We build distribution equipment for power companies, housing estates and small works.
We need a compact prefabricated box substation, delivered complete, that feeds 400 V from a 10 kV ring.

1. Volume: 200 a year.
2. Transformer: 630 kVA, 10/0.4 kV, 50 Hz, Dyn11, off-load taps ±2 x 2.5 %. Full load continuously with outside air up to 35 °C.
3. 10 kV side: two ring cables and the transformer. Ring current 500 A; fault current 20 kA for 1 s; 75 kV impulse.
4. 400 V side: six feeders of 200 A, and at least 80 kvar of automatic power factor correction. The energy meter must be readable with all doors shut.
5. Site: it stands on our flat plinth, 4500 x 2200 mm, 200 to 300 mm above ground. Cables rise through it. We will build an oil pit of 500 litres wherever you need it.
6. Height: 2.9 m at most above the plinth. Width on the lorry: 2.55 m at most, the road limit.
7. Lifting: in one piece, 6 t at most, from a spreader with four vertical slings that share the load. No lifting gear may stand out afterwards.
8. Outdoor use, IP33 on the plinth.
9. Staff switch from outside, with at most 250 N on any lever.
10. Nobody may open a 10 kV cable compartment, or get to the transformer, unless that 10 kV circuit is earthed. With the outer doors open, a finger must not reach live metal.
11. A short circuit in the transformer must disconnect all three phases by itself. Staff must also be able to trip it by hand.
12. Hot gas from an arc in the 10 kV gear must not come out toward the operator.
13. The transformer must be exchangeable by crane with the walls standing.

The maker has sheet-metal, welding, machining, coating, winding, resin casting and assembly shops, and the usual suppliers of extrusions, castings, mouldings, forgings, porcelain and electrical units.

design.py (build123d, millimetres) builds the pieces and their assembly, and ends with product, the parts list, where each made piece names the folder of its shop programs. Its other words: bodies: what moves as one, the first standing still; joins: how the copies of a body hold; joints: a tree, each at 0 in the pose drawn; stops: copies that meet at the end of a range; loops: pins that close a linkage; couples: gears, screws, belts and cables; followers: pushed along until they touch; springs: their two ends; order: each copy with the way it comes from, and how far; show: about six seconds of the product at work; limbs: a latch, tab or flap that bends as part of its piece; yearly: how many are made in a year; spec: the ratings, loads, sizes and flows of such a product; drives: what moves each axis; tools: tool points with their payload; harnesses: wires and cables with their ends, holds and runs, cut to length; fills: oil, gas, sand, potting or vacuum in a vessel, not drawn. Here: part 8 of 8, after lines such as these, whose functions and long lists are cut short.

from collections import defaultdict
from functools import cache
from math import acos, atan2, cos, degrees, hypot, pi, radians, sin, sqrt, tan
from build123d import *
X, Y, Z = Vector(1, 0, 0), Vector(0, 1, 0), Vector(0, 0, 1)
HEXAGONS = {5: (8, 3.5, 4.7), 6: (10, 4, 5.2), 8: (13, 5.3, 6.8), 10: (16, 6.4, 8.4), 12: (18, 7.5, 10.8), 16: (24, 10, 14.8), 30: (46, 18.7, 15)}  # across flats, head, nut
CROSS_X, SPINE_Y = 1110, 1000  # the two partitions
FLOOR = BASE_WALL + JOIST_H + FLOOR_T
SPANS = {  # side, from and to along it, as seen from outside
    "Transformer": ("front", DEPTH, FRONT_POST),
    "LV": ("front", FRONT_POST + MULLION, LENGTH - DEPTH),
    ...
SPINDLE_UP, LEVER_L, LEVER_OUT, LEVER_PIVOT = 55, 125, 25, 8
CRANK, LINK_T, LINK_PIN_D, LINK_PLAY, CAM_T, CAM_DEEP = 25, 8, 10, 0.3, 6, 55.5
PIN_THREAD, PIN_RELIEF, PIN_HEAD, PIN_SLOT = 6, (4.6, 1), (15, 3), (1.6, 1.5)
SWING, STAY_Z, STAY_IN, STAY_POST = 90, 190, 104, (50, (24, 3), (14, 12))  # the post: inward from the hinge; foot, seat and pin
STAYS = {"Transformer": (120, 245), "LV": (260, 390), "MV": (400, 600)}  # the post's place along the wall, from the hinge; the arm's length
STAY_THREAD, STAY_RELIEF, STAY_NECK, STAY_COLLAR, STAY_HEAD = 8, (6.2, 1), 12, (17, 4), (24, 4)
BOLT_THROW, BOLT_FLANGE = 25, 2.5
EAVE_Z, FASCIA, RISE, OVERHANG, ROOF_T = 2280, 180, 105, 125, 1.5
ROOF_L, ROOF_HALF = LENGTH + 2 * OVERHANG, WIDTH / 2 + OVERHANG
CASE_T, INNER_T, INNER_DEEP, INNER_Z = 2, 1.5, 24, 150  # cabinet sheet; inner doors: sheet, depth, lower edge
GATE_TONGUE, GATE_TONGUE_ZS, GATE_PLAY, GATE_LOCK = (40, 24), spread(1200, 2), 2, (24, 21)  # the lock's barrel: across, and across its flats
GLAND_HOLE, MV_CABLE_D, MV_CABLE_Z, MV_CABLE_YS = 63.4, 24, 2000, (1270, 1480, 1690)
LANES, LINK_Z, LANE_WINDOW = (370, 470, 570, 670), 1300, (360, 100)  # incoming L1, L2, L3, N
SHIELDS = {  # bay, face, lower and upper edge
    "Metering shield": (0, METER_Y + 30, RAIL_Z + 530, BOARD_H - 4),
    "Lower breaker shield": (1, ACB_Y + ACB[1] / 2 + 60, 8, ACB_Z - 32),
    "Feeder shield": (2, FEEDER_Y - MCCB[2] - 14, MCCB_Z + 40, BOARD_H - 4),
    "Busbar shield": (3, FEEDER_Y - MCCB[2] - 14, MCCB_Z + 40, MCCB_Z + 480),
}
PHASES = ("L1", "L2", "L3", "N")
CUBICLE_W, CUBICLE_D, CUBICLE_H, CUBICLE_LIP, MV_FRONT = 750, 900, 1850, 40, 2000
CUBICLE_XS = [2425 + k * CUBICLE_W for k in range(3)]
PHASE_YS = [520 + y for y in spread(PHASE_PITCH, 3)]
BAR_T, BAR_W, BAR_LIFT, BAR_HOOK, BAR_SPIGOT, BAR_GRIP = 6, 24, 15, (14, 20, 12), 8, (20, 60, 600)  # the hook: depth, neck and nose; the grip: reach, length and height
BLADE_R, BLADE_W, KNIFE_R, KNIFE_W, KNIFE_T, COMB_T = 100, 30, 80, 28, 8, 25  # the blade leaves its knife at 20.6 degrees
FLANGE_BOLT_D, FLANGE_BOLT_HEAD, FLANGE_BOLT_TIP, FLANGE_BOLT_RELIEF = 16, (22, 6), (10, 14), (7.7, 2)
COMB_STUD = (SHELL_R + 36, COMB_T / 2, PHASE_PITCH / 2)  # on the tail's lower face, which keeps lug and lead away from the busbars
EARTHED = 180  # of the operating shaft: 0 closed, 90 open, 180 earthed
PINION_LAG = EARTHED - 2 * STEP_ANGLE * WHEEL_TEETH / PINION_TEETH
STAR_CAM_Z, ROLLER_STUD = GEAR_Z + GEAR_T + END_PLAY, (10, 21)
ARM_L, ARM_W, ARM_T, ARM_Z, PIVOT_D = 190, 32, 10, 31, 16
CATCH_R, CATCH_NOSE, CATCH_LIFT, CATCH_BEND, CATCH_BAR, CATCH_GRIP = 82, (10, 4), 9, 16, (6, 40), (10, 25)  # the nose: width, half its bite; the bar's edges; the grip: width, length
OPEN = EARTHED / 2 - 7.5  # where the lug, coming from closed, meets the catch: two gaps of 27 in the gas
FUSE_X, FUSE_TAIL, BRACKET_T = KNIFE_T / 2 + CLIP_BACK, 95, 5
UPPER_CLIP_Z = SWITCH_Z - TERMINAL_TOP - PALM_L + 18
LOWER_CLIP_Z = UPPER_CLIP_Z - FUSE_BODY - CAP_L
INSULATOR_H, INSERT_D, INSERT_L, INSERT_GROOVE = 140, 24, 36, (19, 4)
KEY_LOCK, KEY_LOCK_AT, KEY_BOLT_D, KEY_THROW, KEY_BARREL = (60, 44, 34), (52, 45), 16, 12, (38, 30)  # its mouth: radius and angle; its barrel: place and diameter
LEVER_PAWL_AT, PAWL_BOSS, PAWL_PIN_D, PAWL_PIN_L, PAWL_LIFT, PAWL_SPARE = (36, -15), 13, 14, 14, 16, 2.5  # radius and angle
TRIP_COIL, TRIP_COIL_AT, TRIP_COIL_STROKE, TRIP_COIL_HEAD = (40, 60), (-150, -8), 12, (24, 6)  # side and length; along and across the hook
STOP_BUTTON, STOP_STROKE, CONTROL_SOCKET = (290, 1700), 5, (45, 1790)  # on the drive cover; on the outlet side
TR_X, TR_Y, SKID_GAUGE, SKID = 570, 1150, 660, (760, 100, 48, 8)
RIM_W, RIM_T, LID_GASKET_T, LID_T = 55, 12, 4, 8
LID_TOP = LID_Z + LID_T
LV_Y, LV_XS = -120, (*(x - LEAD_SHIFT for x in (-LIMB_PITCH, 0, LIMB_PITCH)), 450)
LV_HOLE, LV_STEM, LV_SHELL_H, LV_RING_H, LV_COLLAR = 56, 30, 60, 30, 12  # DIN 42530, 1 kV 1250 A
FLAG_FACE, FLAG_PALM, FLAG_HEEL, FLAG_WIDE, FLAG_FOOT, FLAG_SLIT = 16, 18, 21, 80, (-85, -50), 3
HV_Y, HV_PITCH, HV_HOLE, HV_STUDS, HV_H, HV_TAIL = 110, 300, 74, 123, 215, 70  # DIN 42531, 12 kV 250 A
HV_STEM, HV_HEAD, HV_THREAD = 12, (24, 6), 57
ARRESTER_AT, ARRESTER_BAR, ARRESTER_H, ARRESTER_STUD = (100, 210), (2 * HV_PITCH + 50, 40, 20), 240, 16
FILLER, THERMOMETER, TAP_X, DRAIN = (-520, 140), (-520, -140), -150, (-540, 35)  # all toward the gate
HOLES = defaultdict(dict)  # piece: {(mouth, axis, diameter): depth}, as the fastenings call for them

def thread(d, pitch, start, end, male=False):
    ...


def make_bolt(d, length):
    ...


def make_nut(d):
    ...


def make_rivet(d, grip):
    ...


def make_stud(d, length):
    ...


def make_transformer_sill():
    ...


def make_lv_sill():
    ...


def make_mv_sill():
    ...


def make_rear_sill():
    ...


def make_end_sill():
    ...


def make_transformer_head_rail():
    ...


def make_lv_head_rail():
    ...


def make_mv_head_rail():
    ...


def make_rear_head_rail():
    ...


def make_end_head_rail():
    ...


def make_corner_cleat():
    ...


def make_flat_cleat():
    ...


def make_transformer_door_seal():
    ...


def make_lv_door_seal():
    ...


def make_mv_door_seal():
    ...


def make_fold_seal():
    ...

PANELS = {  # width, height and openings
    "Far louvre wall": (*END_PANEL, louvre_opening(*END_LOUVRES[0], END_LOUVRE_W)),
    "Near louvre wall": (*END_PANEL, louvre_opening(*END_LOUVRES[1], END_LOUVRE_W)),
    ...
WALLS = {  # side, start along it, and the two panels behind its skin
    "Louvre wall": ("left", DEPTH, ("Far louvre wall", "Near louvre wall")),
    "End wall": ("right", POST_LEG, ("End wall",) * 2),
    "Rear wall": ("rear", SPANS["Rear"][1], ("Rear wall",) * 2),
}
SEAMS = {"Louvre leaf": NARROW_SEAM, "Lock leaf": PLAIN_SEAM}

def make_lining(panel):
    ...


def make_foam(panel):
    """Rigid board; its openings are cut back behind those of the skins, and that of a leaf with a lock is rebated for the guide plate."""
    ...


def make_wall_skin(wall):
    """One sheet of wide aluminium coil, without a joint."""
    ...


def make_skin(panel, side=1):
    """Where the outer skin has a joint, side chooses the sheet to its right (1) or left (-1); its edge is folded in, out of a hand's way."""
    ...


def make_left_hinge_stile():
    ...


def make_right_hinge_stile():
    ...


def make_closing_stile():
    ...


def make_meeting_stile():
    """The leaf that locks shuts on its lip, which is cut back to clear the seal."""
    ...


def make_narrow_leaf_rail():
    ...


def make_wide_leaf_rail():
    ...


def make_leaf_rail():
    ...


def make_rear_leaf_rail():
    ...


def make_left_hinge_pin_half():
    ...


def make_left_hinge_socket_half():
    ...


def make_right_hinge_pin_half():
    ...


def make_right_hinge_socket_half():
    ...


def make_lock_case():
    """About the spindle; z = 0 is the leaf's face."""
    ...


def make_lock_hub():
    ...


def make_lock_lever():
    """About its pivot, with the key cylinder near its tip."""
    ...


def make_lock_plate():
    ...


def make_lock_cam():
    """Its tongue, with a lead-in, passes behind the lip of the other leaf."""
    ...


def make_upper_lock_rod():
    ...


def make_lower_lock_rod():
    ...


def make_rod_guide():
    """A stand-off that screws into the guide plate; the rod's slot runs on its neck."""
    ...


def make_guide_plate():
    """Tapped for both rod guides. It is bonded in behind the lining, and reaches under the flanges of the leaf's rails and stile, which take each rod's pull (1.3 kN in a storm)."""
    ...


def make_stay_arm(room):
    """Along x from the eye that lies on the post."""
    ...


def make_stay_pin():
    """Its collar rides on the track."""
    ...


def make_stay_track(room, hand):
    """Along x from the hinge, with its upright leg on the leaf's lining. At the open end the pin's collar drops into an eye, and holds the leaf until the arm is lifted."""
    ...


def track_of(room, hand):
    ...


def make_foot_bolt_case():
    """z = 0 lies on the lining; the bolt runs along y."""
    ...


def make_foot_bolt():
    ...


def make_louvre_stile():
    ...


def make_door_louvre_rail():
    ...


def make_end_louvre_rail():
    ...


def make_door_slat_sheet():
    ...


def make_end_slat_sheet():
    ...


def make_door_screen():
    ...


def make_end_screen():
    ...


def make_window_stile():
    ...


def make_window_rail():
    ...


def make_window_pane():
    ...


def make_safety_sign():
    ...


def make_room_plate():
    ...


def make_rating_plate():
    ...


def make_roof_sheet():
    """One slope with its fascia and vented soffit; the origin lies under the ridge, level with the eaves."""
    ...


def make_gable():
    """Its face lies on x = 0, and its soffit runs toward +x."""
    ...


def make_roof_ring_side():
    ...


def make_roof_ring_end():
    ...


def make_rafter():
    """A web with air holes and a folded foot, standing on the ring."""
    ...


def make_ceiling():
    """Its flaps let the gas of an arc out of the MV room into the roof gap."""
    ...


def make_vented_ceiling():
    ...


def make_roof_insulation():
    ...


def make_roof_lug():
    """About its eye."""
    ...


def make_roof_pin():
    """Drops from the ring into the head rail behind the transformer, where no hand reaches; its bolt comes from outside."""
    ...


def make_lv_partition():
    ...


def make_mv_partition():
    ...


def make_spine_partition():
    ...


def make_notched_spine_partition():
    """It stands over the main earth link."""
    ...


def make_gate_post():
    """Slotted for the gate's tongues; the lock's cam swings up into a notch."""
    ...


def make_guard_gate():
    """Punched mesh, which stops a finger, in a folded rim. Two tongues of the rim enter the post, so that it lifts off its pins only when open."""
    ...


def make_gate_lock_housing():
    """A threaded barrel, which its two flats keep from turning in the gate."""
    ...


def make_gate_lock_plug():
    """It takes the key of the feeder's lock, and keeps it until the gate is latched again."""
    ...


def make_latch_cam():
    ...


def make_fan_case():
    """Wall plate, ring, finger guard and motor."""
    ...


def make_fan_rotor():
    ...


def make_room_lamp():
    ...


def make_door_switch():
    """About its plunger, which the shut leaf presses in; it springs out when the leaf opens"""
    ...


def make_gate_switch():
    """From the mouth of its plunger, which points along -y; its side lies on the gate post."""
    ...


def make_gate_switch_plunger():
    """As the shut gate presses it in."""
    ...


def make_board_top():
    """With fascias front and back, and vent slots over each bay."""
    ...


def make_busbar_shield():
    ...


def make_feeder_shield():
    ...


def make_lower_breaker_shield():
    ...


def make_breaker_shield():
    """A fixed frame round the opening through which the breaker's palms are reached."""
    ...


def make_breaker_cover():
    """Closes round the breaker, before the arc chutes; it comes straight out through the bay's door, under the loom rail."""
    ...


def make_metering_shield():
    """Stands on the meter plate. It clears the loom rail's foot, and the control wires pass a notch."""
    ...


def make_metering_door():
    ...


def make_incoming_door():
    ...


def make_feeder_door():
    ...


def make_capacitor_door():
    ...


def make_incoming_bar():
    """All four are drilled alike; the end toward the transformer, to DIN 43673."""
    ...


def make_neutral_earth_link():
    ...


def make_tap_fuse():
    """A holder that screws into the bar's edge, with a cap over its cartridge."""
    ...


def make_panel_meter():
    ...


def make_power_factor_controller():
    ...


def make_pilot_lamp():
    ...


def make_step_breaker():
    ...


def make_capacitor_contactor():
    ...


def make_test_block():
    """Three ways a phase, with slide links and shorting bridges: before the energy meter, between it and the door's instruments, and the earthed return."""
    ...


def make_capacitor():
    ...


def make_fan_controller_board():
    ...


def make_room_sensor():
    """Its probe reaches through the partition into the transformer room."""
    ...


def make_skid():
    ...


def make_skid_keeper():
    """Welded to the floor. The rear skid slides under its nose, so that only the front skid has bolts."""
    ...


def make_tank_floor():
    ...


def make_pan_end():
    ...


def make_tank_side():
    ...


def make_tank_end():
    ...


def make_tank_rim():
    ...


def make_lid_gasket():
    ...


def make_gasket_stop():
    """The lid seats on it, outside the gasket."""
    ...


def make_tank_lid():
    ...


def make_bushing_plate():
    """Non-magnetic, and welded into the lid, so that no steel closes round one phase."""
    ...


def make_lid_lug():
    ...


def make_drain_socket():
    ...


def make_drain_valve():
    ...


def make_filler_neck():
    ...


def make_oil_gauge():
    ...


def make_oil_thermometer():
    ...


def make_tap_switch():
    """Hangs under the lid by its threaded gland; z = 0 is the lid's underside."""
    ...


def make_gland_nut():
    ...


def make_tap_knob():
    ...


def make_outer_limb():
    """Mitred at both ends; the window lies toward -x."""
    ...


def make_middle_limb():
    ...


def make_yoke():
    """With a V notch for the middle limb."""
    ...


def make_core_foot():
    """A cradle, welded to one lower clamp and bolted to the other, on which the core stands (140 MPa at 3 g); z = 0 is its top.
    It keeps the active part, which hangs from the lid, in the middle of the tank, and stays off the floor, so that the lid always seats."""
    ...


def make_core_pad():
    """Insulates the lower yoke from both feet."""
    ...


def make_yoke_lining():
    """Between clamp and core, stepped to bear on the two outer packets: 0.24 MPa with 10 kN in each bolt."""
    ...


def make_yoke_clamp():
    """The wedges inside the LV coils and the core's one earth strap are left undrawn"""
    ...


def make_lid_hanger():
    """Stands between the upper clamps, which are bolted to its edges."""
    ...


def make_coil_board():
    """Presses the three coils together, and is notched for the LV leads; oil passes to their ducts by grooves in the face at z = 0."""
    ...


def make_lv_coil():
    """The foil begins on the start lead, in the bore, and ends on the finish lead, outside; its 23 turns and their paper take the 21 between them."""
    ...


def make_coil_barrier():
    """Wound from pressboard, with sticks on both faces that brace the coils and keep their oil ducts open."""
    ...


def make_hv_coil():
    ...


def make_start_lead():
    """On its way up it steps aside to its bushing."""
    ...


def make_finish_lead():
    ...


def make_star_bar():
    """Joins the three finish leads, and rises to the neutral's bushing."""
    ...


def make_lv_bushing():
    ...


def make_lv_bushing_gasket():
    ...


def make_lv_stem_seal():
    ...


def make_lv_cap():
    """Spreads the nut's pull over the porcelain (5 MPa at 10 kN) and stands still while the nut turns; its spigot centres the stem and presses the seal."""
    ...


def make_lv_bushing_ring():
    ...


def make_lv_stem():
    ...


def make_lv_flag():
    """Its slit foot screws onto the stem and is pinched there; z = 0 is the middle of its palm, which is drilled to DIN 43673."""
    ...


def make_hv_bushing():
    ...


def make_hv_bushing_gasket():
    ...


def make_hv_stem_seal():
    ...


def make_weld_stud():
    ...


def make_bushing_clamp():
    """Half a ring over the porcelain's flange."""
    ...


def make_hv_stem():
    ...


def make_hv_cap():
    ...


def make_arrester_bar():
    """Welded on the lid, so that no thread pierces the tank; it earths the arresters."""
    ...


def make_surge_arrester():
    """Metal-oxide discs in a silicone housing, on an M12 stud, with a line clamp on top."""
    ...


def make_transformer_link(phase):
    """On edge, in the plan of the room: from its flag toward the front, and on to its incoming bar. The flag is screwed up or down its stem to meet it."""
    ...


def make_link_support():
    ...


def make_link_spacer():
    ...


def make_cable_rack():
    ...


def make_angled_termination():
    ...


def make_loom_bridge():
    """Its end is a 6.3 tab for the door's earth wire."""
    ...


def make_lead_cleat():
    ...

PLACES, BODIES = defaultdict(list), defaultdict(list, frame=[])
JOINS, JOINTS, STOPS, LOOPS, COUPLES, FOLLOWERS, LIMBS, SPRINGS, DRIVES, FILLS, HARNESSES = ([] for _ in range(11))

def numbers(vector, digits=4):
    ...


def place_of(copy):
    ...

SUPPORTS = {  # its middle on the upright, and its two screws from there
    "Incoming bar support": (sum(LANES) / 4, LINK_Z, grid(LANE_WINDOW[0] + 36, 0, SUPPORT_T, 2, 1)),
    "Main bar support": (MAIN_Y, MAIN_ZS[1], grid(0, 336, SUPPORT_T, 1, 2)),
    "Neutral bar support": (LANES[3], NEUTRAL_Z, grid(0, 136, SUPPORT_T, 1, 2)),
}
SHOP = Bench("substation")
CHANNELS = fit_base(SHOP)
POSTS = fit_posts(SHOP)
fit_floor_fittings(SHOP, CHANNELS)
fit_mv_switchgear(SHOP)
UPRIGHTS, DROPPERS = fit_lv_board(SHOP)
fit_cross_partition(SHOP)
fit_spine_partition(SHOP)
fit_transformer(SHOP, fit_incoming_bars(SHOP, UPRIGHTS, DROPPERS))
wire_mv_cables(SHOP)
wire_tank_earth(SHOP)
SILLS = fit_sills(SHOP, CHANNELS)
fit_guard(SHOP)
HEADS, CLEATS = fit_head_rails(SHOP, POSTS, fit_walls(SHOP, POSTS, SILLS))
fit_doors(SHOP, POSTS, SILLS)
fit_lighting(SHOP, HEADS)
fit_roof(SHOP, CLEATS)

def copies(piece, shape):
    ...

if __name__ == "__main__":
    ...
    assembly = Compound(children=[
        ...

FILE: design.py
        *copies("Test block", make_test_block()),  # Test block
        *copies("Breaker cover", make_breaker_cover()),  # Breaker cover
        *copies("Fan controller board", make_fan_controller_board()),  # Fan controller board
        *copies("Step breaker", make_step_breaker()),  # Step breaker
        *copies("Capacitor contactor", make_capacitor_contactor()),  # Capacitor contactor
        *copies("Capacitor", make_capacitor()),  # Capacitor
        *copies("Metering shield", make_metering_shield()),  # Metering shield
        *copies("Breaker shield", make_breaker_shield()),  # Breaker shield
        *copies("Lower breaker shield", make_lower_breaker_shield()),  # Lower breaker shield
        *copies("Feeder shield", make_feeder_shield()),  # Feeder shield
        *copies("Busbar shield", make_busbar_shield()),  # Busbar shield
        *copies("Metering door", make_metering_door()),  # Metering door
        *copies("Loom bridge", make_loom_bridge()),  # Loom bridge
        *copies("Pilot lamp", make_pilot_lamp()),  # Pilot lamp
        *copies("Incoming door", make_incoming_door()),  # Incoming door
        *copies("Panel meter", make_panel_meter()),  # Panel meter
        *copies("Feeder door", make_feeder_door()),  # Feeder door
        *copies("Capacitor door", make_capacitor_door()),  # Capacitor door
        *copies("Power factor controller", make_power_factor_controller()),  # Power factor controller
        *copies("Neutral earth link", make_neutral_earth_link()),  # Neutral earth link
        *copies("Bolt M10x25", make_bolt(10, 25)),  # Bolt M10x25
        *copies("Nut M10", make_nut(10)),  # Nut M10
        *copies("LV partition", make_lv_partition()),  # LV partition
        *copies("MV partition", make_mv_partition()),  # MV partition
        *copies("Rivet 4x3", make_rivet(4, 3)),  # Rivet 4x3
        *copies("Room sensor", make_room_sensor()),  # Room sensor
        *copies("Notched spine partition", make_notched_spine_partition()),  # Notched spine partition
        *copies("Spine partition", make_spine_partition()),  # Spine partition
        *copies("Incoming bar", make_incoming_bar()),  # Incoming bar
        *copies("Tap fuse", make_tap_fuse()),  # Tap fuse
        *copies("Board top", make_board_top()),  # Board top
        *copies("Skid", make_skid()),  # Skid
        *copies("Tank floor", make_tank_floor()),  # Tank floor
        *copies("Tank side", make_tank_side()),  # Tank side
        *copies("Pan end", make_pan_end()),  # Pan end
        *copies("Skid keeper", make_skid_keeper()),  # Skid keeper
        *copies("Tank end", make_tank_end()),  # Tank end
        *copies("Tank rim", make_tank_rim()),  # Tank rim
        *copies("Drain socket", make_drain_socket()),  # Drain socket
        *copies("Drain valve", make_drain_valve()),  # Drain valve
        *copies("Lid gasket", make_lid_gasket()),  # Lid gasket
        *copies("Gasket stop", make_gasket_stop()),  # Gasket stop
        *copies("Yoke", make_yoke()),  # Yoke
        *copies("Outer limb", make_outer_limb()),  # Outer limb
        *copies("Middle limb", make_middle_limb()),  # Middle limb
        *copies("Core foot", make_core_foot()),  # Core foot
        *copies("Yoke clamp", make_yoke_clamp()),  # Yoke clamp
        *copies("Yoke lining", make_yoke_lining()),  # Yoke lining
        *copies("Core pad", make_core_pad()),  # Core pad
        *copies("Bolt M16x240", make_bolt(16, 240)),  # Bolt M16x240
        *copies("Coil board", make_coil_board()),  # Coil board
        *copies("LV coil", make_lv_coil()),  # LV coil
        *copies("Coil barrier", make_coil_barrier()),  # Coil barrier
        *copies("HV coil", make_hv_coil()),  # HV coil
        *copies("Stud M16x560", make_stud(16, 560)),  # Stud M16x560
        *copies("Lead cleat", make_lead_cleat()),  # Lead cleat
        *copies("Start lead", make_start_lead()),  # Start lead
        *copies("Finish lead", make_finish_lead()),  # Finish lead
        *copies("Star bar", make_star_bar()),  # Star bar
        *copies("Tank lid", make_tank_lid()),  # Tank lid
        *copies("Bushing plate", make_bushing_plate()),  # Bushing plate
        *copies("Lid lug", make_lid_lug()),  # Lid lug
        *copies("Lid hanger", make_lid_hanger()),  # Lid hanger
        *copies("Filler neck", make_filler_neck()),  # Filler neck
        *copies("Arrester bar", make_arrester_bar()),  # Arrester bar
        *copies("Weld stud", make_weld_stud()),  # Weld stud
        *copies("HV bushing gasket", make_hv_bushing_gasket()),  # HV bushing gasket
        *copies("HV bushing", make_hv_bushing()),  # HV bushing
        *copies("Bushing clamp", make_bushing_clamp()),  # Bushing clamp
        *copies("HV stem", make_hv_stem()),  # HV stem
        *copies("HV stem seal", make_hv_stem_seal()),  # HV stem seal
        *copies("HV cap", make_hv_cap()),  # HV cap
        *copies("LV cap", make_lv_cap()),  # LV cap
        *copies("LV bushing gasket", make_lv_bushing_gasket()),  # LV bushing gasket
        *copies("LV bushing", make_lv_bushing()),  # LV bushing
        *copies("LV bushing ring", make_lv_bushing_ring()),  # LV bushing ring
        *copies("LV stem", make_lv_stem()),  # LV stem
        *copies("LV stem seal", make_lv_stem_seal()),  # LV stem seal
        *copies("Thin nut M30x2", make_nut(30)),  # Thin nut M30x2
        *copies("LV flag", make_lv_flag()),  # LV flag
        *copies("Bolt M8x40", make_bolt(8, 40)),  # Bolt M8x40
        *copies("Tap switch", make_tap_switch()),  # Tap switch
        *copies("Gland nut", make_gland_nut()),  # Gland nut
        *copies("Tap knob", make_tap_knob()),  # Tap knob
        *copies("Oil gauge", make_oil_gauge()),  # Oil gauge
        *copies("Oil thermometer", make_oil_thermometer()),  # Oil thermometer
        *copies("Surge arrester", make_surge_arrester()),  # Surge arrester
        *copies("Angled termination", make_angled_termination()),  # Angled termination
        *copies("Link support", make_link_support()),  # Link support
        *copies("Transformer link L1", make_transformer_link(0)),  # Transformer link L1
        *copies("Transformer link L2", make_transformer_link(1)),  # Transformer link L2
        *copies("Transformer link L3", make_transformer_link(2)),  # Transformer link L3
        *copies("Transformer link N", make_transformer_link(3)),  # Transformer link N
        *copies("Link spacer", make_link_spacer()),  # Link spacer
        *copies("Cable rack", make_cable_rack()),  # Cable rack
        *copies("Transformer sill", make_transformer_sill()),  # Transformer sill
        *copies("Transformer head rail", make_transformer_head_rail()),  # Transformer head rail
        *copies("LV sill", make_lv_sill()),  # LV sill
        *copies("LV head rail", make_lv_head_rail()),  # LV head rail
        *copies("MV sill", make_mv_sill()),  # MV sill
        *copies("MV head rail", make_mv_head_rail()),  # MV head rail
        *copies("Rear sill", make_rear_sill()),  # Rear sill
        *copies("Rear head rail", make_rear_head_rail()),  # Rear head rail
        *copies("End sill", make_end_sill()),  # End sill
        *copies("End head rail", make_end_head_rail()),  # End head rail
        *copies("Corner cleat", make_corner_cleat()),  # Corner cleat
        *copies("Rivet 6x8", make_rivet(6, 8)),  # Rivet 6x8
        *copies("Roof pin", make_roof_pin()),  # Roof pin
        *copies("Flat cleat", make_flat_cleat()),  # Flat cleat
        *copies("Gate post", make_gate_post()),  # Gate post
        *copies("Guard gate", make_guard_gate()),  # Guard gate
        *copies("Gate lock housing", make_gate_lock_housing()),  # Gate lock housing
        *copies("Gate lock plug", make_gate_lock_plug()),  # Gate lock plug
        *copies("Gate lock cam", make_latch_cam()),  # Gate lock cam
        *copies("Gate switch", make_gate_switch()),  # Gate switch
        *copies("Gate switch plunger", make_gate_switch_plunger()),  # Gate switch plunger
        *copies("Far louvre wall lining", make_lining("Far louvre wall")),  # Far louvre wall lining
        *copies("Far louvre wall foam", make_foam("Far louvre wall")),  # Far louvre wall foam
        *copies("Louvre wall skin", make_wall_skin("Louvre wall")),  # Louvre wall skin
        *copies("Louvre stile", make_louvre_stile()),  # Louvre stile
        *copies("End louvre rail", make_end_louvre_rail()),  # End louvre rail
        *copies("End slat sheet", make_end_slat_sheet()),  # End slat sheet
        *copies("End screen", make_end_screen()),  # End screen
        *copies("Fan case", make_fan_case()),  # Fan case
        *copies("Fan rotor", make_fan_rotor()),  # Fan rotor
        *copies("Near louvre wall lining", make_lining("Near louvre wall")),  # Near louvre wall lining
        *copies("Near louvre wall foam", make_foam("Near louvre wall")),  # Near louvre wall foam
        *copies("End wall lining", make_lining("End wall")),  # End wall lining
        *copies("End wall foam", make_foam("End wall")),  # End wall foam
        *copies("End wall skin", make_wall_skin("End wall")),  # End wall skin
        *copies("Rear wall lining", make_lining("Rear wall")),  # Rear wall lining
        *copies("Rear wall foam", make_foam("Rear wall")),  # Rear wall foam
        *copies("Rear wall skin", make_wall_skin("Rear wall")),  # Rear wall skin
        *copies("Transformer door seal", make_transformer_door_seal()),  # Transformer door seal
        *copies("LV door seal", make_lv_door_seal()),  # LV door seal
        *copies("MV door seal", make_mv_door_seal()),  # MV door seal
        *copies("Fold seal", make_fold_seal()),  # Fold seal
        *copies("Louvre leaf lining", make_lining("Louvre leaf")),  # Louvre leaf lining
        *copies("Louvre leaf foam", make_foam("Louvre leaf")),  # Louvre leaf foam
        *copies("Louvre leaf skin", make_skin("Louvre leaf")),  # Louvre leaf skin
        *copies("Louvre leaf side skin", make_skin("Louvre leaf", -1)),  # Louvre leaf side skin
        *copies("Narrow leaf rail", make_narrow_leaf_rail()),  # Narrow leaf rail
        *copies("Meeting stile", make_meeting_stile()),  # Meeting stile
        *copies("Left hinge stile", make_left_hinge_stile()),  # Left hinge stile
        *copies("Door louvre rail", make_door_louvre_rail()),  # Door louvre rail
        *copies("Door slat sheet", make_door_slat_sheet()),  # Door slat sheet
        *copies("Door screen", make_door_screen()),  # Door screen
        *copies("Safety sign", make_safety_sign()),  # Safety sign
        *copies("Rivet 4x4.5", make_rivet(4, 4.5)),  # Rivet 4x4.5
        *copies("Left hinge socket half", make_left_hinge_socket_half()),  # Left hinge socket half
        *copies("Left hinge pin half", make_left_hinge_pin_half()),  # Left hinge pin half
        *copies("Stay pin", make_stay_pin()),  # Stay pin
        *copies("Transformer stay arm", make_stay_arm("Transformer")),  # Transformer stay arm
        *copies("Transformer left stay track", make_stay_track("Transformer", 1)),  # Transformer left stay track
        *copies("Transformer right stay track", make_stay_track("Transformer", -1)),  # Transformer right stay track
        *copies("LV stay arm", make_stay_arm("LV")),  # LV stay arm
        *copies("LV left stay track", make_stay_track("LV", 1)),  # LV left stay track
        *copies("LV right stay track", make_stay_track("LV", -1)),  # LV right stay track
        *copies("MV stay arm", make_stay_arm("MV")),  # MV stay arm
        *copies("MV left stay track", make_stay_track("MV", 1)),  # MV left stay track
        *copies("MV right stay track", make_stay_track("MV", -1)),  # MV right stay track
        *copies("Louvre lock leaf lining", make_lining("Louvre lock leaf")),  # Louvre lock leaf lining
        *copies("Louvre lock leaf foam", make_foam("Louvre lock leaf")),  # Louvre lock leaf foam
        *copies("Louvre lock leaf skin", make_skin("Louvre lock leaf")),  # Louvre lock leaf skin
        *copies("Right hinge stile", make_right_hinge_stile()),  # Right hinge stile
        *copies("Closing stile", make_closing_stile()),  # Closing stile
        *copies("Room plate", make_room_plate()),  # Room plate
        *copies("Right hinge socket half", make_right_hinge_socket_half()),  # Right hinge socket half
        *copies("Right hinge pin half", make_right_hinge_pin_half()),  # Right hinge pin half
        *copies("Lock case", make_lock_case()),  # Lock case
        *copies("Lock hub", make_lock_hub()),  # Lock hub
        *copies("Lock lever", make_lock_lever()),  # Lock lever
        *copies("Lock plate", make_lock_plate()),  # Lock plate
        *copies("Lock cam", make_lock_cam()),  # Lock cam
        *copies("Rod guide", make_rod_guide()),  # Rod guide
        *copies("Guide plate", make_guide_plate()),  # Guide plate
        *copies("Upper lock rod", make_upper_lock_rod()),  # Upper lock rod
        *copies("Lower lock rod", make_lower_lock_rod()),  # Lower lock rod
        *copies("Window leaf lining", make_lining("Window leaf")),  # Window leaf lining
        *copies("Window leaf foam", make_foam("Window leaf")),  # Window leaf foam
        *copies("Window leaf skin", make_skin("Window leaf")),  # Window leaf skin
        *copies("Wide leaf rail", make_wide_leaf_rail()),  # Wide leaf rail
        *copies("Window rail", make_window_rail()),  # Window rail
        *copies("Window stile", make_window_stile()),  # Window stile
        *copies("Window pane", make_window_pane()),  # Window pane
        *copies("Foot bolt case", make_foot_bolt_case()),  # Foot bolt case
        *copies("Foot bolt", make_foot_bolt()),  # Foot bolt
        *copies("Plain leaf lining", make_lining("Plain leaf")),  # Plain leaf lining
        *copies("Plain leaf foam", make_foam("Plain leaf")),  # Plain leaf foam
        *copies("Plain leaf skin", make_skin("Plain leaf")),  # Plain leaf skin
        *copies("Leaf rail", make_leaf_rail()),  # Leaf rail
        *copies("Lock leaf lining", make_lining("Lock leaf")),  # Lock leaf lining
        *copies("Lock leaf foam", make_foam("Lock leaf")),  # Lock leaf foam
        *copies("Lock leaf skin", make_skin("Lock leaf")),  # Lock leaf skin
        *copies("Lock leaf side skin", make_skin("Lock leaf", -1)),  # Lock leaf side skin
        *copies("Rating plate", make_rating_plate()),  # Rating plate
        *copies("Rear leaf lining", make_lining("Rear leaf")),  # Rear leaf lining
        *copies("Rear leaf foam", make_foam("Rear leaf")),  # Rear leaf foam
        *copies("Rear leaf skin", make_skin("Rear leaf")),  # Rear leaf skin
        *copies("Rear leaf rail", make_rear_leaf_rail()),  # Rear leaf rail
        *copies("Rear lock leaf lining", make_lining("Rear lock leaf")),  # Rear lock leaf lining
        *copies("Rear lock leaf foam", make_foam("Rear lock leaf")),  # Rear lock leaf foam
        *copies("Rear lock leaf skin", make_skin("Rear lock leaf")),  # Rear lock leaf skin
        *copies("Room lamp", make_room_lamp()),  # Room lamp
        *copies("Door switch", make_door_switch()),  # Door switch
        *copies("Roof ring side", make_roof_ring_side()),  # Roof ring side
        *copies("Roof ring end", make_roof_ring_end()),  # Roof ring end
        *copies("Rafter", make_rafter()),  # Rafter
        *copies("Vented ceiling", make_vented_ceiling()),  # Vented ceiling
        *copies("Ceiling", make_ceiling()),  # Ceiling
        *copies("Roof insulation", make_roof_insulation()),  # Roof insulation
        *copies("Roof sheet", make_roof_sheet()),  # Roof sheet
        *copies("Gable", make_gable()),  # Gable
        *copies("Roof lug", make_roof_lug()),  # Roof lug
    ])

GREEN, ROOF_GREEN, BLACK, GREY, WHITE = "#47927a paint", "#4a9a8a paint", "black paint", "light grey paint", "white paint"
SILVER, ZINC, TANK_GREY, EPOXY = "#c3c6d0 paint", "zinc steel", "#8b9a98 paint", "#9c2f1e plastic"


def made(material, finish, *pieces, **words):
    return {piece: {"folder": piece.lower().replace(" ", "_"), "material": material, "finish": finish, **words} for piece in pieces}


def bought(name, finish, words={}, **grams):
    """grams: the pieces of the unit, with _ for a space."""
    return {piece.replace("_", " "): {"bought": name, "finish": finish, "grams": mass, **words} for piece, mass in grams.items()}


def tapped(piece, d, pitch):
    """The threads that the fastenings of that size call for."""
    return [thread(d, pitch, mouth, numbers(Vector(mouth) - Vector(axis) * depth)) for (mouth, axis, size), depth in HOLES[piece].items() if size == d]


STANDARDS = {"Bolt": "ISO4017", "Nut": "ISO4032", "Thin nut": "ISO4035", "Screw": "ISO7045", "Tapping screw": "TAPPING", "Rivet": "RIVET", "Stud": "ROD"}
PIECES = {
    **{piece: {"bought": f"{STANDARDS[kind]} {size}"} for piece in PLACES for kind, _, size in [piece.rpartition(" ")] if kind in STANDARDS and size[-1].isdigit()},
    # Base, frame, roof
    **made("mild steel S235", BLACK, "Base side", "Base rear side", "Base end", "Joist", "Bearer", "Bearer pad", "Lifting bracket", "Rod end plate", "Post spigot", "Stay post"),
    **made("structural steel S355", BLACK, "Lifting rod"),
    **made("mild steel S235", "grey paint", "Transformer floor", "LV floor", "MV floor", "Roof ring side", "Roof ring end", "Rafter", "Roof pin", "Skid keeper"),
    **made("aluminium 6063-T6", SILVER, "Corner post", "Handed corner post", "Mullion", *(f"{bay} {member}" for bay in SPANS for member in ("sill", "head rail"))),
    **made("aluminium 6063-T6", GREEN, "End head rail"),
    **made("galvanised steel DX51D", ZINC, "Door screen", "End screen", "Lock plate"),
    **made("mild steel S235", ZINC, "Corner cleat", "Flat cleat", "Guide plate"),
    **made("galvanised steel DX51D", ROOF_GREEN, "Roof sheet", "Gable"),
    **made("mild steel S235", "#25423a paint", "Roof lug"),
    **made("galvanised steel DX51D", GREY, "Ceiling", "Vented ceiling"),
    **bought("glass wool mat 50 mm, 24 kg/m3", "yellow paint", Roof_insulation=2700),
    # Walls and leaves
    **made("aluminium 3003-H14", GREEN, *(f"{wall} skin" for wall in WALLS)),
    **made("galvanised steel DX51D", GREEN, *(f"{panel} skin" for panel in PANELS if "leaf" in panel), *(f"{panel} side skin" for panel in SEAMS)),
    **made("galvanised steel DX51D", GREY, *(f"{panel} lining" for panel in PANELS)),
    **made("foam", "#e6dcb4 plastic", *(f"{panel} foam" for panel in PANELS)),
    **made("aluminium 6063-T6", SILVER, "Left hinge stile", "Right hinge stile", "Closing stile", "Meeting stile", "Narrow leaf rail", "Wide leaf rail", "Leaf rail", "Rear leaf rail",
           "Louvre stile", "Door louvre rail", "End louvre rail", "Window stile", "Window rail"),
    **made("aluminium 5052-H32", SILVER, "Door slat sheet", "End slat sheet"),
    **{f"{hand} hinge {half} half": {"bought": f"die-cast lift-off hinge 140, {hand.lower()} hand, {half} half", "finish": "#85888f paint", "grams": 130}
       for hand in ("Left", "Right") for half in ("pin", "socket")},
    **made("stainless steel 303", "stainless steel", "Stay pin"),
    **made("free-cutting steel 11SMnPb30", ZINC, "Rod guide", "Link pin"),
    **made("mild steel S235", ZINC, "Lock cam", "Upper lock rod", "Lower lock rod", *(f"{room} stay arm" for room in STAYS), *(track_of(room, hand) for room in STAYS for hand in (1, -1))),
    **made("aluminium 5052-H32", WHITE, "Safety sign"),
    **made("aluminium 5052-H32", "aluminium", "Room plate", "Rating plate"),
    **bought("toughened glass 515 x 655 x 5", "clear", {"material": "glass"}, Window_pane=4220),
    **bought("EPDM sponge door seal 12 x 10", "black rubber", {"material": "rubber EPDM"}, Transformer_door_seal=330, LV_door_seal=570, MV_door_seal=470),
    **bought("EPDM sponge strip 10.8 x 8, self-adhesive", "black rubber", {"material": "rubber EPDM"}, Fold_seal=70),
    **bought("swing-lever cabinet lock 90 x 185, keyed", "black plastic", Lock_case=900, Lock_hub=150, Lock_lever=160),
    **bought("spring foot bolt 10 x 130", ZINC, Foot_bolt_case=150, Foot_bolt=90),
    # Partitions, guard, room services
    **made("galvanised steel DX51D", ZINC, "LV partition", "MV partition", "Spine partition", "Notched spine partition", "Gate post"),
    **made("steel DC01", "yellow paint", "Guard gate"),
    **made("mild steel S235", GREY, "Pintle", "Hinge barrel"),
    **made("aluminium 5052-H32", "aluminium", "LV gland plate", "MV gland plate"),
    **made("copper ETP", "copper", "Earth bar", "Main earth link", "Frame bond"),
    **made("stainless steel 304", "stainless steel", "Earth boss"),
    **bought("cone grommet 100, closed, for cables 30 to 85", "black rubber", {"material": "rubber EPDM"}, Blind_grommet=22),
    **bought("cone grommet M63, for cable 24", "black rubber", {"material": "rubber EPDM"}, Cable_grommet=20),
    **bought("die-cast quarter-turn latch 22 mm with spring clip, wing knob and snap-on steel cam", "black paint", Latch_housing=50, Latch_knob=70, Latch_cam=40),
    **bought("trapped-key cam lock M24 x 1.5 with flats and screwed steel cam, keyed to the feeder's bolt lock", "brass", Gate_lock_housing=60, Gate_lock_plug=60, Gate_lock_cam=40),
    **bought("axial fan 280 mm with motor 230 V 75 W 1400 rpm, 900 m3/h", "black paint", Fan_case=2100, Fan_rotor=700),
    **bought("LED bulkhead lamp 230 V 12 W IP54", "white plastic", Room_lamp=350),
    **bought("plunger door switch 230 V 6 A, normally closed", "grey plastic", Door_switch=48),
    **bought("plunger limit switch 230 V 6 A, normally closed", "yellow plastic", Gate_switch=70, Gate_switch_plunger=5),
    # LV board
    **made("steel DC01", GREY, "Board upright", "Board entry side", "Board end side", "Board plinth", "Board rear plinth", "Bar throat", "Board top", "Metering door", "Incoming door", "Feeder door", "Capacitor door"),
    **made("galvanised steel DX51D", ZINC, "Meter plate", "CT shelf", "Breaker shelf", "Feeder plate", "Contactor plate", "Capacitor shelf", "Cable rail", *SHIELDS, "Breaker shield", "Breaker cover"),
    **made("GPO-3 laminate", "#b5392b plastic", *SUPPORTS, "Incoming bar spacer", "Link support", "Link spacer"),
    **made("copper ETP", "copper", "Incoming bar", "Main bar", "Neutral bar", "Neutral dropper", "Neutral earth link",
           *(f"{piece} {phase}" for piece in ("Breaker dropper", "Breaker link", "Feeder link") for phase in PHASES[:3])),
    **made("FR4", "green plastic", "Fan controller board"),
    **bought("air circuit breaker, fixed, 3-pole 400 V 1250 A 50 kA", "dark grey plastic", Main_breaker=41000),
    **bought("moulded-case circuit breaker 3-pole 400 V 250 A 36 kA", "dark grey plastic", Feeder_breaker=2000, Breaker_toggle=10),
    **bought("window current transformer 1000/5 A class 0.5S", "black plastic", Current_transformer=600),
    **bought("busbar fuse holder, stud M6, with fuse 10 x 38 gG 16 A 500 V 120 kA", "black plastic", Tap_fuse=45),
    **bought("energy meter 3 x 230/400 V 5 A", "white plastic", Energy_meter=1700),
    **bought("panel meter 96 x 96, 400 V 5 A", "black plastic", Panel_meter=300),
    **bought("power factor controller 144 x 144, 400 V, 3 steps", "black plastic", Power_factor_controller=600),
    **bought("pilot lamp 22 mm 230 V 1 W", "red plastic", Pilot_lamp=25),
    **bought("DIN rail 35 x 7.5 x 660, slotted", ZINC, DIN_rail=220),
    **bought("miniature circuit breaker 2-pole 230 V 6 A 25 kA", "white plastic", Auxiliary_breaker=230),
    **bought("miniature circuit breaker 3-pole 400 V 6 A 25 kA", "white plastic", Voltage_breaker=340),
    **bought("miniature circuit breaker 3-pole 400 V 63 A 25 kA", "white plastic", Step_breaker=370),
    **bought("capacitor contactor 400 V 40 kvar, coil 230 V", "grey plastic", Capacitor_contactor=1200),
    **bought("terminal strip, 24 ways 4 mm2", "grey plastic", Terminal_strip=230),
    **bought("power capacitor 3-phase 450 V 40 kvar, can 136 x 280", "aluminium", Capacitor=3000),
    **bought("DIN rail housing base for a board 72 x 120", "green plastic", {"material": "PC V0"}, Board_carrier=60),
    **bought("snap-on clear cover for a DIN rail housing 72 x 120, IP20", "clear", {"material": "PC V0"}, Board_cover=55),
    **bought("current test terminal block, 9 ways 6 mm2, with slide links, shorting bridges and clear cover", "grey plastic", Test_block=260),
    **bought("clip-in air temperature sensor 22 mm, NTC 10k B3950, probe 100", "grey plastic", {"material": "PA6"}, Room_sensor=30),
    # MV switchgear
    **made("galvanised steel DX51D", ZINC, "Cubicle left side", "Cubicle right side", "Cubicle outlet side", "Cubicle back", "Cubicle top", "Cubicle plinth",
           "Switch deck", "Drive wall", "Feeder drive wall", "Fuse shelf", "Hood end"),
    **made("mild steel S235", GREY, "Lever sleeve", "Hub sleeve", "Bar stud"),
    **made("stainless steel 304", "stainless steel", "Locking bar"),
    **made("steel DC01", GREY, "Drive cover", "Feeder drive cover", "Cable door"),
    **made("structural steel S355", GREY, "Interlock hook", "Release pin"),
    **made("PC", "clear", "Cubicle pane"),
    **made("cast epoxy", EPOXY, "Upper shell", "Lower shell", "Feeder lower shell", "Rotor", "Post insulator"),
    **made("copper ETP", "copper", "Busbar terminal", "Cable terminal", "Earthing horn", "Earth comb", "MV busbar", "Fuse bracket"),
    **made("copper CuCr1Zr", "silver", "Blade"),
    **made("phosphor bronze", "silver", "Earthing fork"),
    **made("stainless spring steel 301", "stainless steel", "Blade spring"),
    **made("phosphor bronze", "silver", "Fuse clip", flexible=True),
    **made("brass C360", "brass", "Shaft bush", "Insulator insert"),
    **made("steel C45", "blackened steel", "Main shaft", "Operating shaft", "Feeder operating shaft", "Lever hub", "Pawl carrier", "Pawl pin", "Earthing shaft", "Open catch"),
    **made("structural steel S355", "blackened steel", "Trip bar", "Trip dog"),
    **made("wear steel 450 HB", "blackened steel", "Trip hook", "Lever pawl"),
    **made("alloy steel 42CrMo4", "blackened steel", "Gear wheel", "Pinion", "Star cam", "Trip cam", "Interlock disc"),
    **made("mild steel S235", "#c9a53c paint", "Drive back plate", "Drive front plate", "Feeder back plate", "Feeder front plate", "Pillar", "Stop pin", "Trip bar hanger", "Earthing shaft hanger", "Deck frame"),
    **made("mild steel S235", ZINC, "Roller arm", "Spring seat", "Door pawl", "Earthing rod", "Cam spacer", "Trip cam spacer", "Arm spacer"),
    **made("structural steel S355", ZINC, "Trip arm", "Lever socket", "Lever bar", "Upper earthing crank", "Lower earthing crank"),
    **made("GPO-3 laminate", "#b5392b plastic", "Striker comb"),
    **made("free-cutting steel 11SMnPb30", ZINC, "Flange bolt"),
    **made("aluminium 5052-H32", WHITE, "Position flag"),
    **made("spring steel", "blackened steel", "Switch spring", "Trip spring", "Pawl spring"),
    "Shaft seal": {"bought": "ORING 25x3"},
    **bought("self-sealing gas filling valve DN6 with bursting disc", "brass", {"material": "brass C360"}, Gas_valve=55),
    **bought("flanged bronze plain bearing bush 25 x 28 x 7.5", "brass", {"material": "phosphor bronze"}, Plain_bearing=12),
    **bought("flanged bronze plain bearing bush 20 x 28 x 7.5", "brass", {"material": "phosphor bronze"}, Small_plain_bearing=24),
    **bought("stud cam follower KR22, M10 x 1", "steel", Cam_roller=45),
    **bought("nut M10 x 1 with captive washer", ZINC, Cam_roller_nut=14),
    **bought("trapped-key bolt interlock, bolt 16, throw 12", "brass", Key_lock=800, Key_lock_bolt=80),
    **bought("capacitive voltage presence indicator 96 x 48, IEC 62271-206", "black plastic", Voltage_indicator=150),
    **bought("HV striker fuse 12 kV 63 A, 292, IEC 60282-1", "white plastic", MV_fuse=2300, Fuse_striker=12),
    **bought("shunt trip solenoid actuator 230 V 400 W short duty, 120 N, stroke 12, spring return", ZINC, Trip_coil=560, Trip_coil_plunger=50),
    **bought("latching mushroom stop button 22 mm, 230 V 6 A", "yellow plastic", {"material": "PA6"}, Stop_button=35),
    **bought("latching mushroom stop button 22 mm, 230 V 6 A", "red plastic", {"material": "PA6"}, Stop_button_head=15),
    **bought("clip-in panel connector 22 mm, M12 power, 630 V 12 A", "black plastic", {"material": "PA6"}, Control_socket=20),
    # Transformer
    **made("mild steel S235", TANK_GREY, "Skid", "Tank floor", "Pan end", "Tank side", "Tank end", "Tank rim", "Gasket stop", "Tank lid", "Lid lug", "Drain socket", "Filler neck", "Arrester bar"),
    **made("mild steel S235", "#8a4a22 paint", "Yoke clamp", "Core foot", "Lid hanger"),
    **made("grain-oriented electrical steel", "steel", "Outer limb", "Middle limb", "Yoke"),
    **made("copper winding", "copper", "LV coil", "HV coil"),
    **made("insulation winding", "#b98a4e plastic", "Coil barrier"),
    **made("pressboard", "#b98a4e plastic", "Core pad"),
    **made("laminated pressboard", "#b98a4e plastic", "Coil board", "Yoke lining", "Lead cleat"),
    **made("copper ETP", "copper", "Start lead", "Finish lead", "Star bar", "LV stem", *(f"Transformer link {phase}" for phase in PHASES)),
    **made("porcelain", "#5a2416 plastic", "HV bushing", "LV bushing", "LV bushing ring"),
    **made("brass C260", "brass", "HV stem", "Sense screen"),
    **made("brass C360", "brass", "HV cap", "LV cap", "LV flag"),
    **made("stainless steel 304", "stainless steel", "Bushing clamp", "Bushing plate"),
    **made("rubber NBR", "black rubber", "Lid gasket", "HV bushing gasket", "LV bushing gasket", "HV stem seal", "LV stem seal"),
    **bought("weld stud M10 x 45, ISO 13918", "steel", {"material": "mild steel S235"}, Weld_stud=27),
    **bought("metal-oxide surge arrester 17 kV 5 kA, stud M12", "#7d8791 plastic", Surge_arrester=1200),
    **bought("oil drain valve DN15, M24 x 1.5", "brass", Drain_valve=450),
    **bought("oil level gauge with pressure relief valve 35 kPa, M48 x 2", "aluminium", Oil_gauge=700),
    **bought("dial oil thermometer 0 to 120 C, M20 x 1.5, with bonded seal", "stainless steel", Oil_thermometer=400),
    **bought("off-circuit tap switch 10 kV 63 A, 3-phase, 5 positions, with NBR gasket and spindle seals", "#a5672f plastic", Tap_switch=2400, Tap_knob=90),
    **bought("gland nut M24 x 1.5", "brass", Gland_nut=100),
    # What holds the wiring
    **made("galvanised steel DX51D", ZINC, "Cable rack", "Loom bridge"),
    **made("mild steel S235", GREY, "Loom rail", "CT lead rail"),
    **bought("indoor cable termination 12 kV with shear-bolt lug M12, straight", "#a83226 plastic", Straight_termination=220),
    **bought("indoor cable termination 12 kV with shear-bolt lug M12, 45 degrees", "#a83226 plastic", Angled_termination=220),
    **bought("open grommet 32", "black rubber", {"material": "rubber EPDM"}, Wiring_grommet=4),
}
THREADS = {
    "Link pin": [thread(6, 1, (0, 0, -PIN_RELIEF[1]), (0, 0, -PIN_THREAD), male=True)],
    "Lock cam": [thread(6, 1, (0, y, 0), (0, y, CAM_T)) for y in (-CRANK, CRANK)],
    "Stay pin": [thread(STAY_THREAD, 1.25, (0, 0, -STAY_RELIEF[1]), (0, 0, -LINK_T), male=True)],
    "Rod guide": [thread(STAY_THREAD, 1.25, (0, 0, -STAY_RELIEF[1]), (0, 0, -PIN_THREAD), male=True)],
    "Guide plate": tapped("Guide plate", STAY_THREAD, 1.25),
    "Gate lock housing": [thread(GATE_LOCK[0], 1.5, (0, 0, 0), (0, 0, -INNER_DEEP - 3), male=True)],
    "Gate lock plug": tapped("Gate lock plug", 6, 1),
    "Pawl pin": [thread(10, 1.5, (0, 0, -FLANGE_BOLT_RELIEF[1]), (0, 0, -PAWL_PIN_L), male=True)],
    "Pawl carrier": tapped("Pawl carrier", 10, 1.5),
    **{f"{room} stay arm": tapped(f"{room} stay arm", STAY_THREAD, 1.25) for room in STAYS},
    "Lock case": tapped("Lock case", 5, 0.8),
    "Lock hub": tapped("Lock hub", 6, 1),
    "Earth boss": tapped("Earth boss", 12, 1.75),
    "Main breaker": tapped("Main breaker", 12, 1.75),
    "Tap fuse": [thread(6, 1, (0, 0, 0), (0, 0, -10), male=True)],
    "Capacitor": [thread(12, 1.75, (0, 0, 0), (0, 0, -16), male=True)],
    "Drive front plate": tapped("Drive front plate", 6, 1),
    "Feeder front plate": tapped("Feeder front plate", 6, 1),
    "Flange bolt": [thread(FLANGE_BOLT_TIP[0], 1.5, (0, 0, -FLANGE_BOLT_RELIEF[1]), (0, 0, -FLANGE_BOLT_RELIEF[1] - FLANGE_BOLT_TIP[1]), male=True)],
    "Earth comb": [thread(12, 1.75, COMB_STUD, numbers(Vector(COMB_STUD) - COMB_T * Y))],
    "Insulator insert": [thread(12, 1.75, (0, 0, 0), (0, 0, 7 - INSERT_L))],
    "Cam roller": [thread(10, 1, (0, 0, ARM_T + 1), (0, 0, ROLLER_STUD[1]), male=True)],
    "Cam roller nut": [thread(10, 1, (0, 0, 2), (0, 0, 2 + HEXAGONS[10][2]))],
    **{f"{which} earthing crank": tapped(f"{which} earthing crank", 6, 1) for which in ("Upper", "Lower")},
    "Trip coil": tapped("Trip coil", 5, 0.8),

    "Weld stud": [thread(10, 1.5, (0, 0, 45), (0, 0, 8), male=True)],
    "Drain socket": [thread(24, 1.5, (0, 0, 25), (0, 0, 0))],
    "Drain valve": [thread(24, 1.5, (0, 0, 0), (0, 0, -16), male=True)],
    "Filler neck": [thread(48, 2, (0, 0, 120), (0, 0, 95))],
    "Oil gauge": [thread(48, 2, (0, 0, 0), (0, 0, -18), male=True)],
    "Tank lid": [thread(20, 1.5, (*THERMOMETER, LID_T), (*THERMOMETER, 0))],
    "Oil thermometer": [thread(20, 1.5, (0, 0, 0), (0, 0, -12), male=True)],
    "Tap switch": [thread(24, 1.5, (0, 0, LID_T + 16), (0, 0, 0), male=True)],
    "Gland nut": [thread(24, 1.5, (0, 0, 0), (0, 0, 12))],
    "HV stem": [thread(12, 1.75, (0, 0, HV_H + 55), (0, 0, HV_H + 55 - HV_THREAD), male=True)],
    "Surge arrester": [thread(12, 1.75, (0, 0, 0), (0, 0, -ARRESTER_STUD), male=True)],
    "HV cap": [thread(12, 1.75, (0, 0, 0), (0, 0, 22))],
    "LV stem": [thread(LV_STEM, 2, (0, 0, LINK_Z - LID_TOP - 55), (0, 0, LV_SHELL_H - 2), male=True), *tapped("LV stem", 12, 1.75)],
    "LV flag": [thread(LV_STEM, 2, *((0, 0, z) for z in FLAG_FOOT)), *tapped("LV flag", 12, 1.75), *tapped("LV flag", 8, 1.25)],
}

product = {
    "name": "Prefabricated compact substation, 630 kVA, 10/0.4 kV",
    "yearly": 200,
    "pieces": {piece: {**words, **({"threads": THREADS[piece]} if piece in THREADS else {})} for piece, words in PIECES.items()},
    "bodies": BODIES,
    "joins": JOINS,
    "joints": JOINTS,
    "stops": STOPS,
    "loops": LOOPS,
    "couples": COUPLES,
    "followers": FOLLOWERS,
    "limbs": LIMBS,
    "springs": SPRINGS,
    "drives": DRIVES,
    "fills": FILLS,
    # 10 kV, 630 A: the site's ring cables end on the ring units' cable terminals. 10 kV, 36 A: feeder switch, fuses, "MV cable", bushings, "HV lead", coils; "Arrester lead" from each bushing to its surge arrester.
    # The feeder's switch earths the upper fuse clips, and its linked earthing switch the lower ones. "Voltage indicator" shows on each ring unit whether its cable is live.
    # 400 V, 909 A: LV coils, links, incoming bars, main breaker, main bars, six 250 A feeders for the site's cables.
    # 400 V, 3 x 46 A: seventh feeder, "Capacitor supply", step breakers, "Contactor link", contactors, "Capacitor lead", capacitors.
    # 400/230 V, 6 A, from 16 A fuses on the incoming bars by "Controls": voltage breaker to meters, pilot lamps, power factor controller and contactor coils; 5 A from the current transformers, through the test block, where their returns are earthed.
    # 230 V, 2 x 6 A, by "Services": one auxiliary breaker to the three lamps, each through its door switch; the other by "Fan controller" through its relay to the near fan, and by "Fan link" to the far one.
    # 230 V, 6 A, from the third auxiliary breaker by "Services" and "Shunt trip": gate switch or stop button to the trip coil, 2 A. The feeder opens, which cuts transformer, LV board, fans and the coil itself.
    # Earth: tank, star point, earth combs, earthing fork, "Cable screens" and the frames of board and cubicles go to the two earth bars, and these by the main earth link to the site's terminal.
    # "Controls" brings it from that link to ways 5 (instrument doors) and 12 (lamps, fans); leaves, gate and cable doors each have a wire to their frame.
    "harnesses": HARNESSES,
    "order": SHOP.steps,
    "show": [
        {"move": {"transformer lock lever": LEVER_OUT, "MV lock lever": LEVER_OUT}, "seconds": 0.3},
        {"move": {"transformer lock": 90, "LV lock": 90, "MV lock": 90}, "seconds": 0.5},
        {"move": {"transformer right door": SWING, "LV right fold": 165, "MV right door": SWING, "LV right door bolt": BOLT_THROW}, "seconds": 1.2},
        {"move": {"transformer left door": SWING, "LV right door": SWING, "LV left fold": 172, "MV left door": SWING, "feeder door latch": 90}, "seconds": 1.2},
        {"move": {"fan 1": 720, "fan 2": 720, "feeder door": SWING, "stop button": STOP_STROKE, "trip coil": TRIP_COIL_STROKE, "feeder shaft": PINION_LAG, "ring 1 shaft": PINION_LAG},
         "seconds": 1, "steady": True},
        {"move": {"feeder switch": OPEN - PINION_LAG, "ring 1 switch": OPEN - PINION_LAG, "feeder catch": CATCH_LIFT, "ring 1 catch": CATCH_LIFT, "feeder breaker 1": 50, "feeder breaker 2": 50},
         "seconds": 0.4},
        {"move": {"feeder switch": EARTHED - PINION_LAG, "ring 1 switch": EARTHED - PINION_LAG, "feeder cable door latch": BAR_LIFT}, "seconds": 0.6},
        {"move": {"key lock": KEY_THROW, "feeder cable door": SWING, "feeder catch": 0, "ring 1 catch": 0, "stop button": 0, "trip coil": 0}, "seconds": 1},
    ],
    "tools": [],
    "spec": {
        "size": [ROOF_L, 2 * ROOF_HALF, EAVE_Z + FASCIA + RISE],
        "grams": 4600000,
        "volts": 10000, "amps": 909, "hz": 50, "ka": 25, "bil_kv": 75, "cooling": "ONAN",
        "watts_lost": 7800,  # LV coils 2760, HV coils 3900, leads 300, core 840
        "ip": "IP33",  # on its plinth, which closes it below
        "mates": [
            ["DIN rail-1", "DIN rail"],
            ["Auxiliary breaker-1", "DIN foot"],
            ["MV fuse-1", "HV fuse 292"],
            ["Fuse clip-1", "HV clips 292", [CUBICLE_XS[0] - FUSE_X, MV_FRONT - PHASE_YS[0], FLOOR + (LOWER_CLIP_Z + UPPER_CLIP_Z) / 2], [0, 0, 1]],
            ["Incoming bar-1", "bar end 60"],
            ["Current transformer-1", "CT window 60"],
            ["Incoming door-1", "cutout 96", numbers(place_of("Panel meter-1").position), [0, -1, 0]],
            ["Metering door-1", "22 mm hole", numbers(place_of("Pilot lamp-1").position), [0, -1, 0]],
            ["MV partition-1", "gland hole M63", [CROSS_X, MV_CABLE_YS[0], MV_CABLE_Z], [1, 0, 0]],
            ["LV bushing-1", "bushing 1/1250"],
            ["HV bushing-1", "bushing 24/250"],
            ["Bushing plate-1", "tank hole 1/1250", [TR_X - LV_Y, TR_Y + LV_XS[0], FLOOR + LID_TOP], [0, 0, 1]],
            ["Tank lid-1", "tank hole 24/250", [TR_X - HV_Y, TR_Y, FLOOR + LID_TOP], [0, 0, 1]],
        ],
        "swap": {"pull": [-1, 0, 0], "grip": "MV fuse-1", "release": "feeder cable door", "live": False, "tools": False},
    },
}
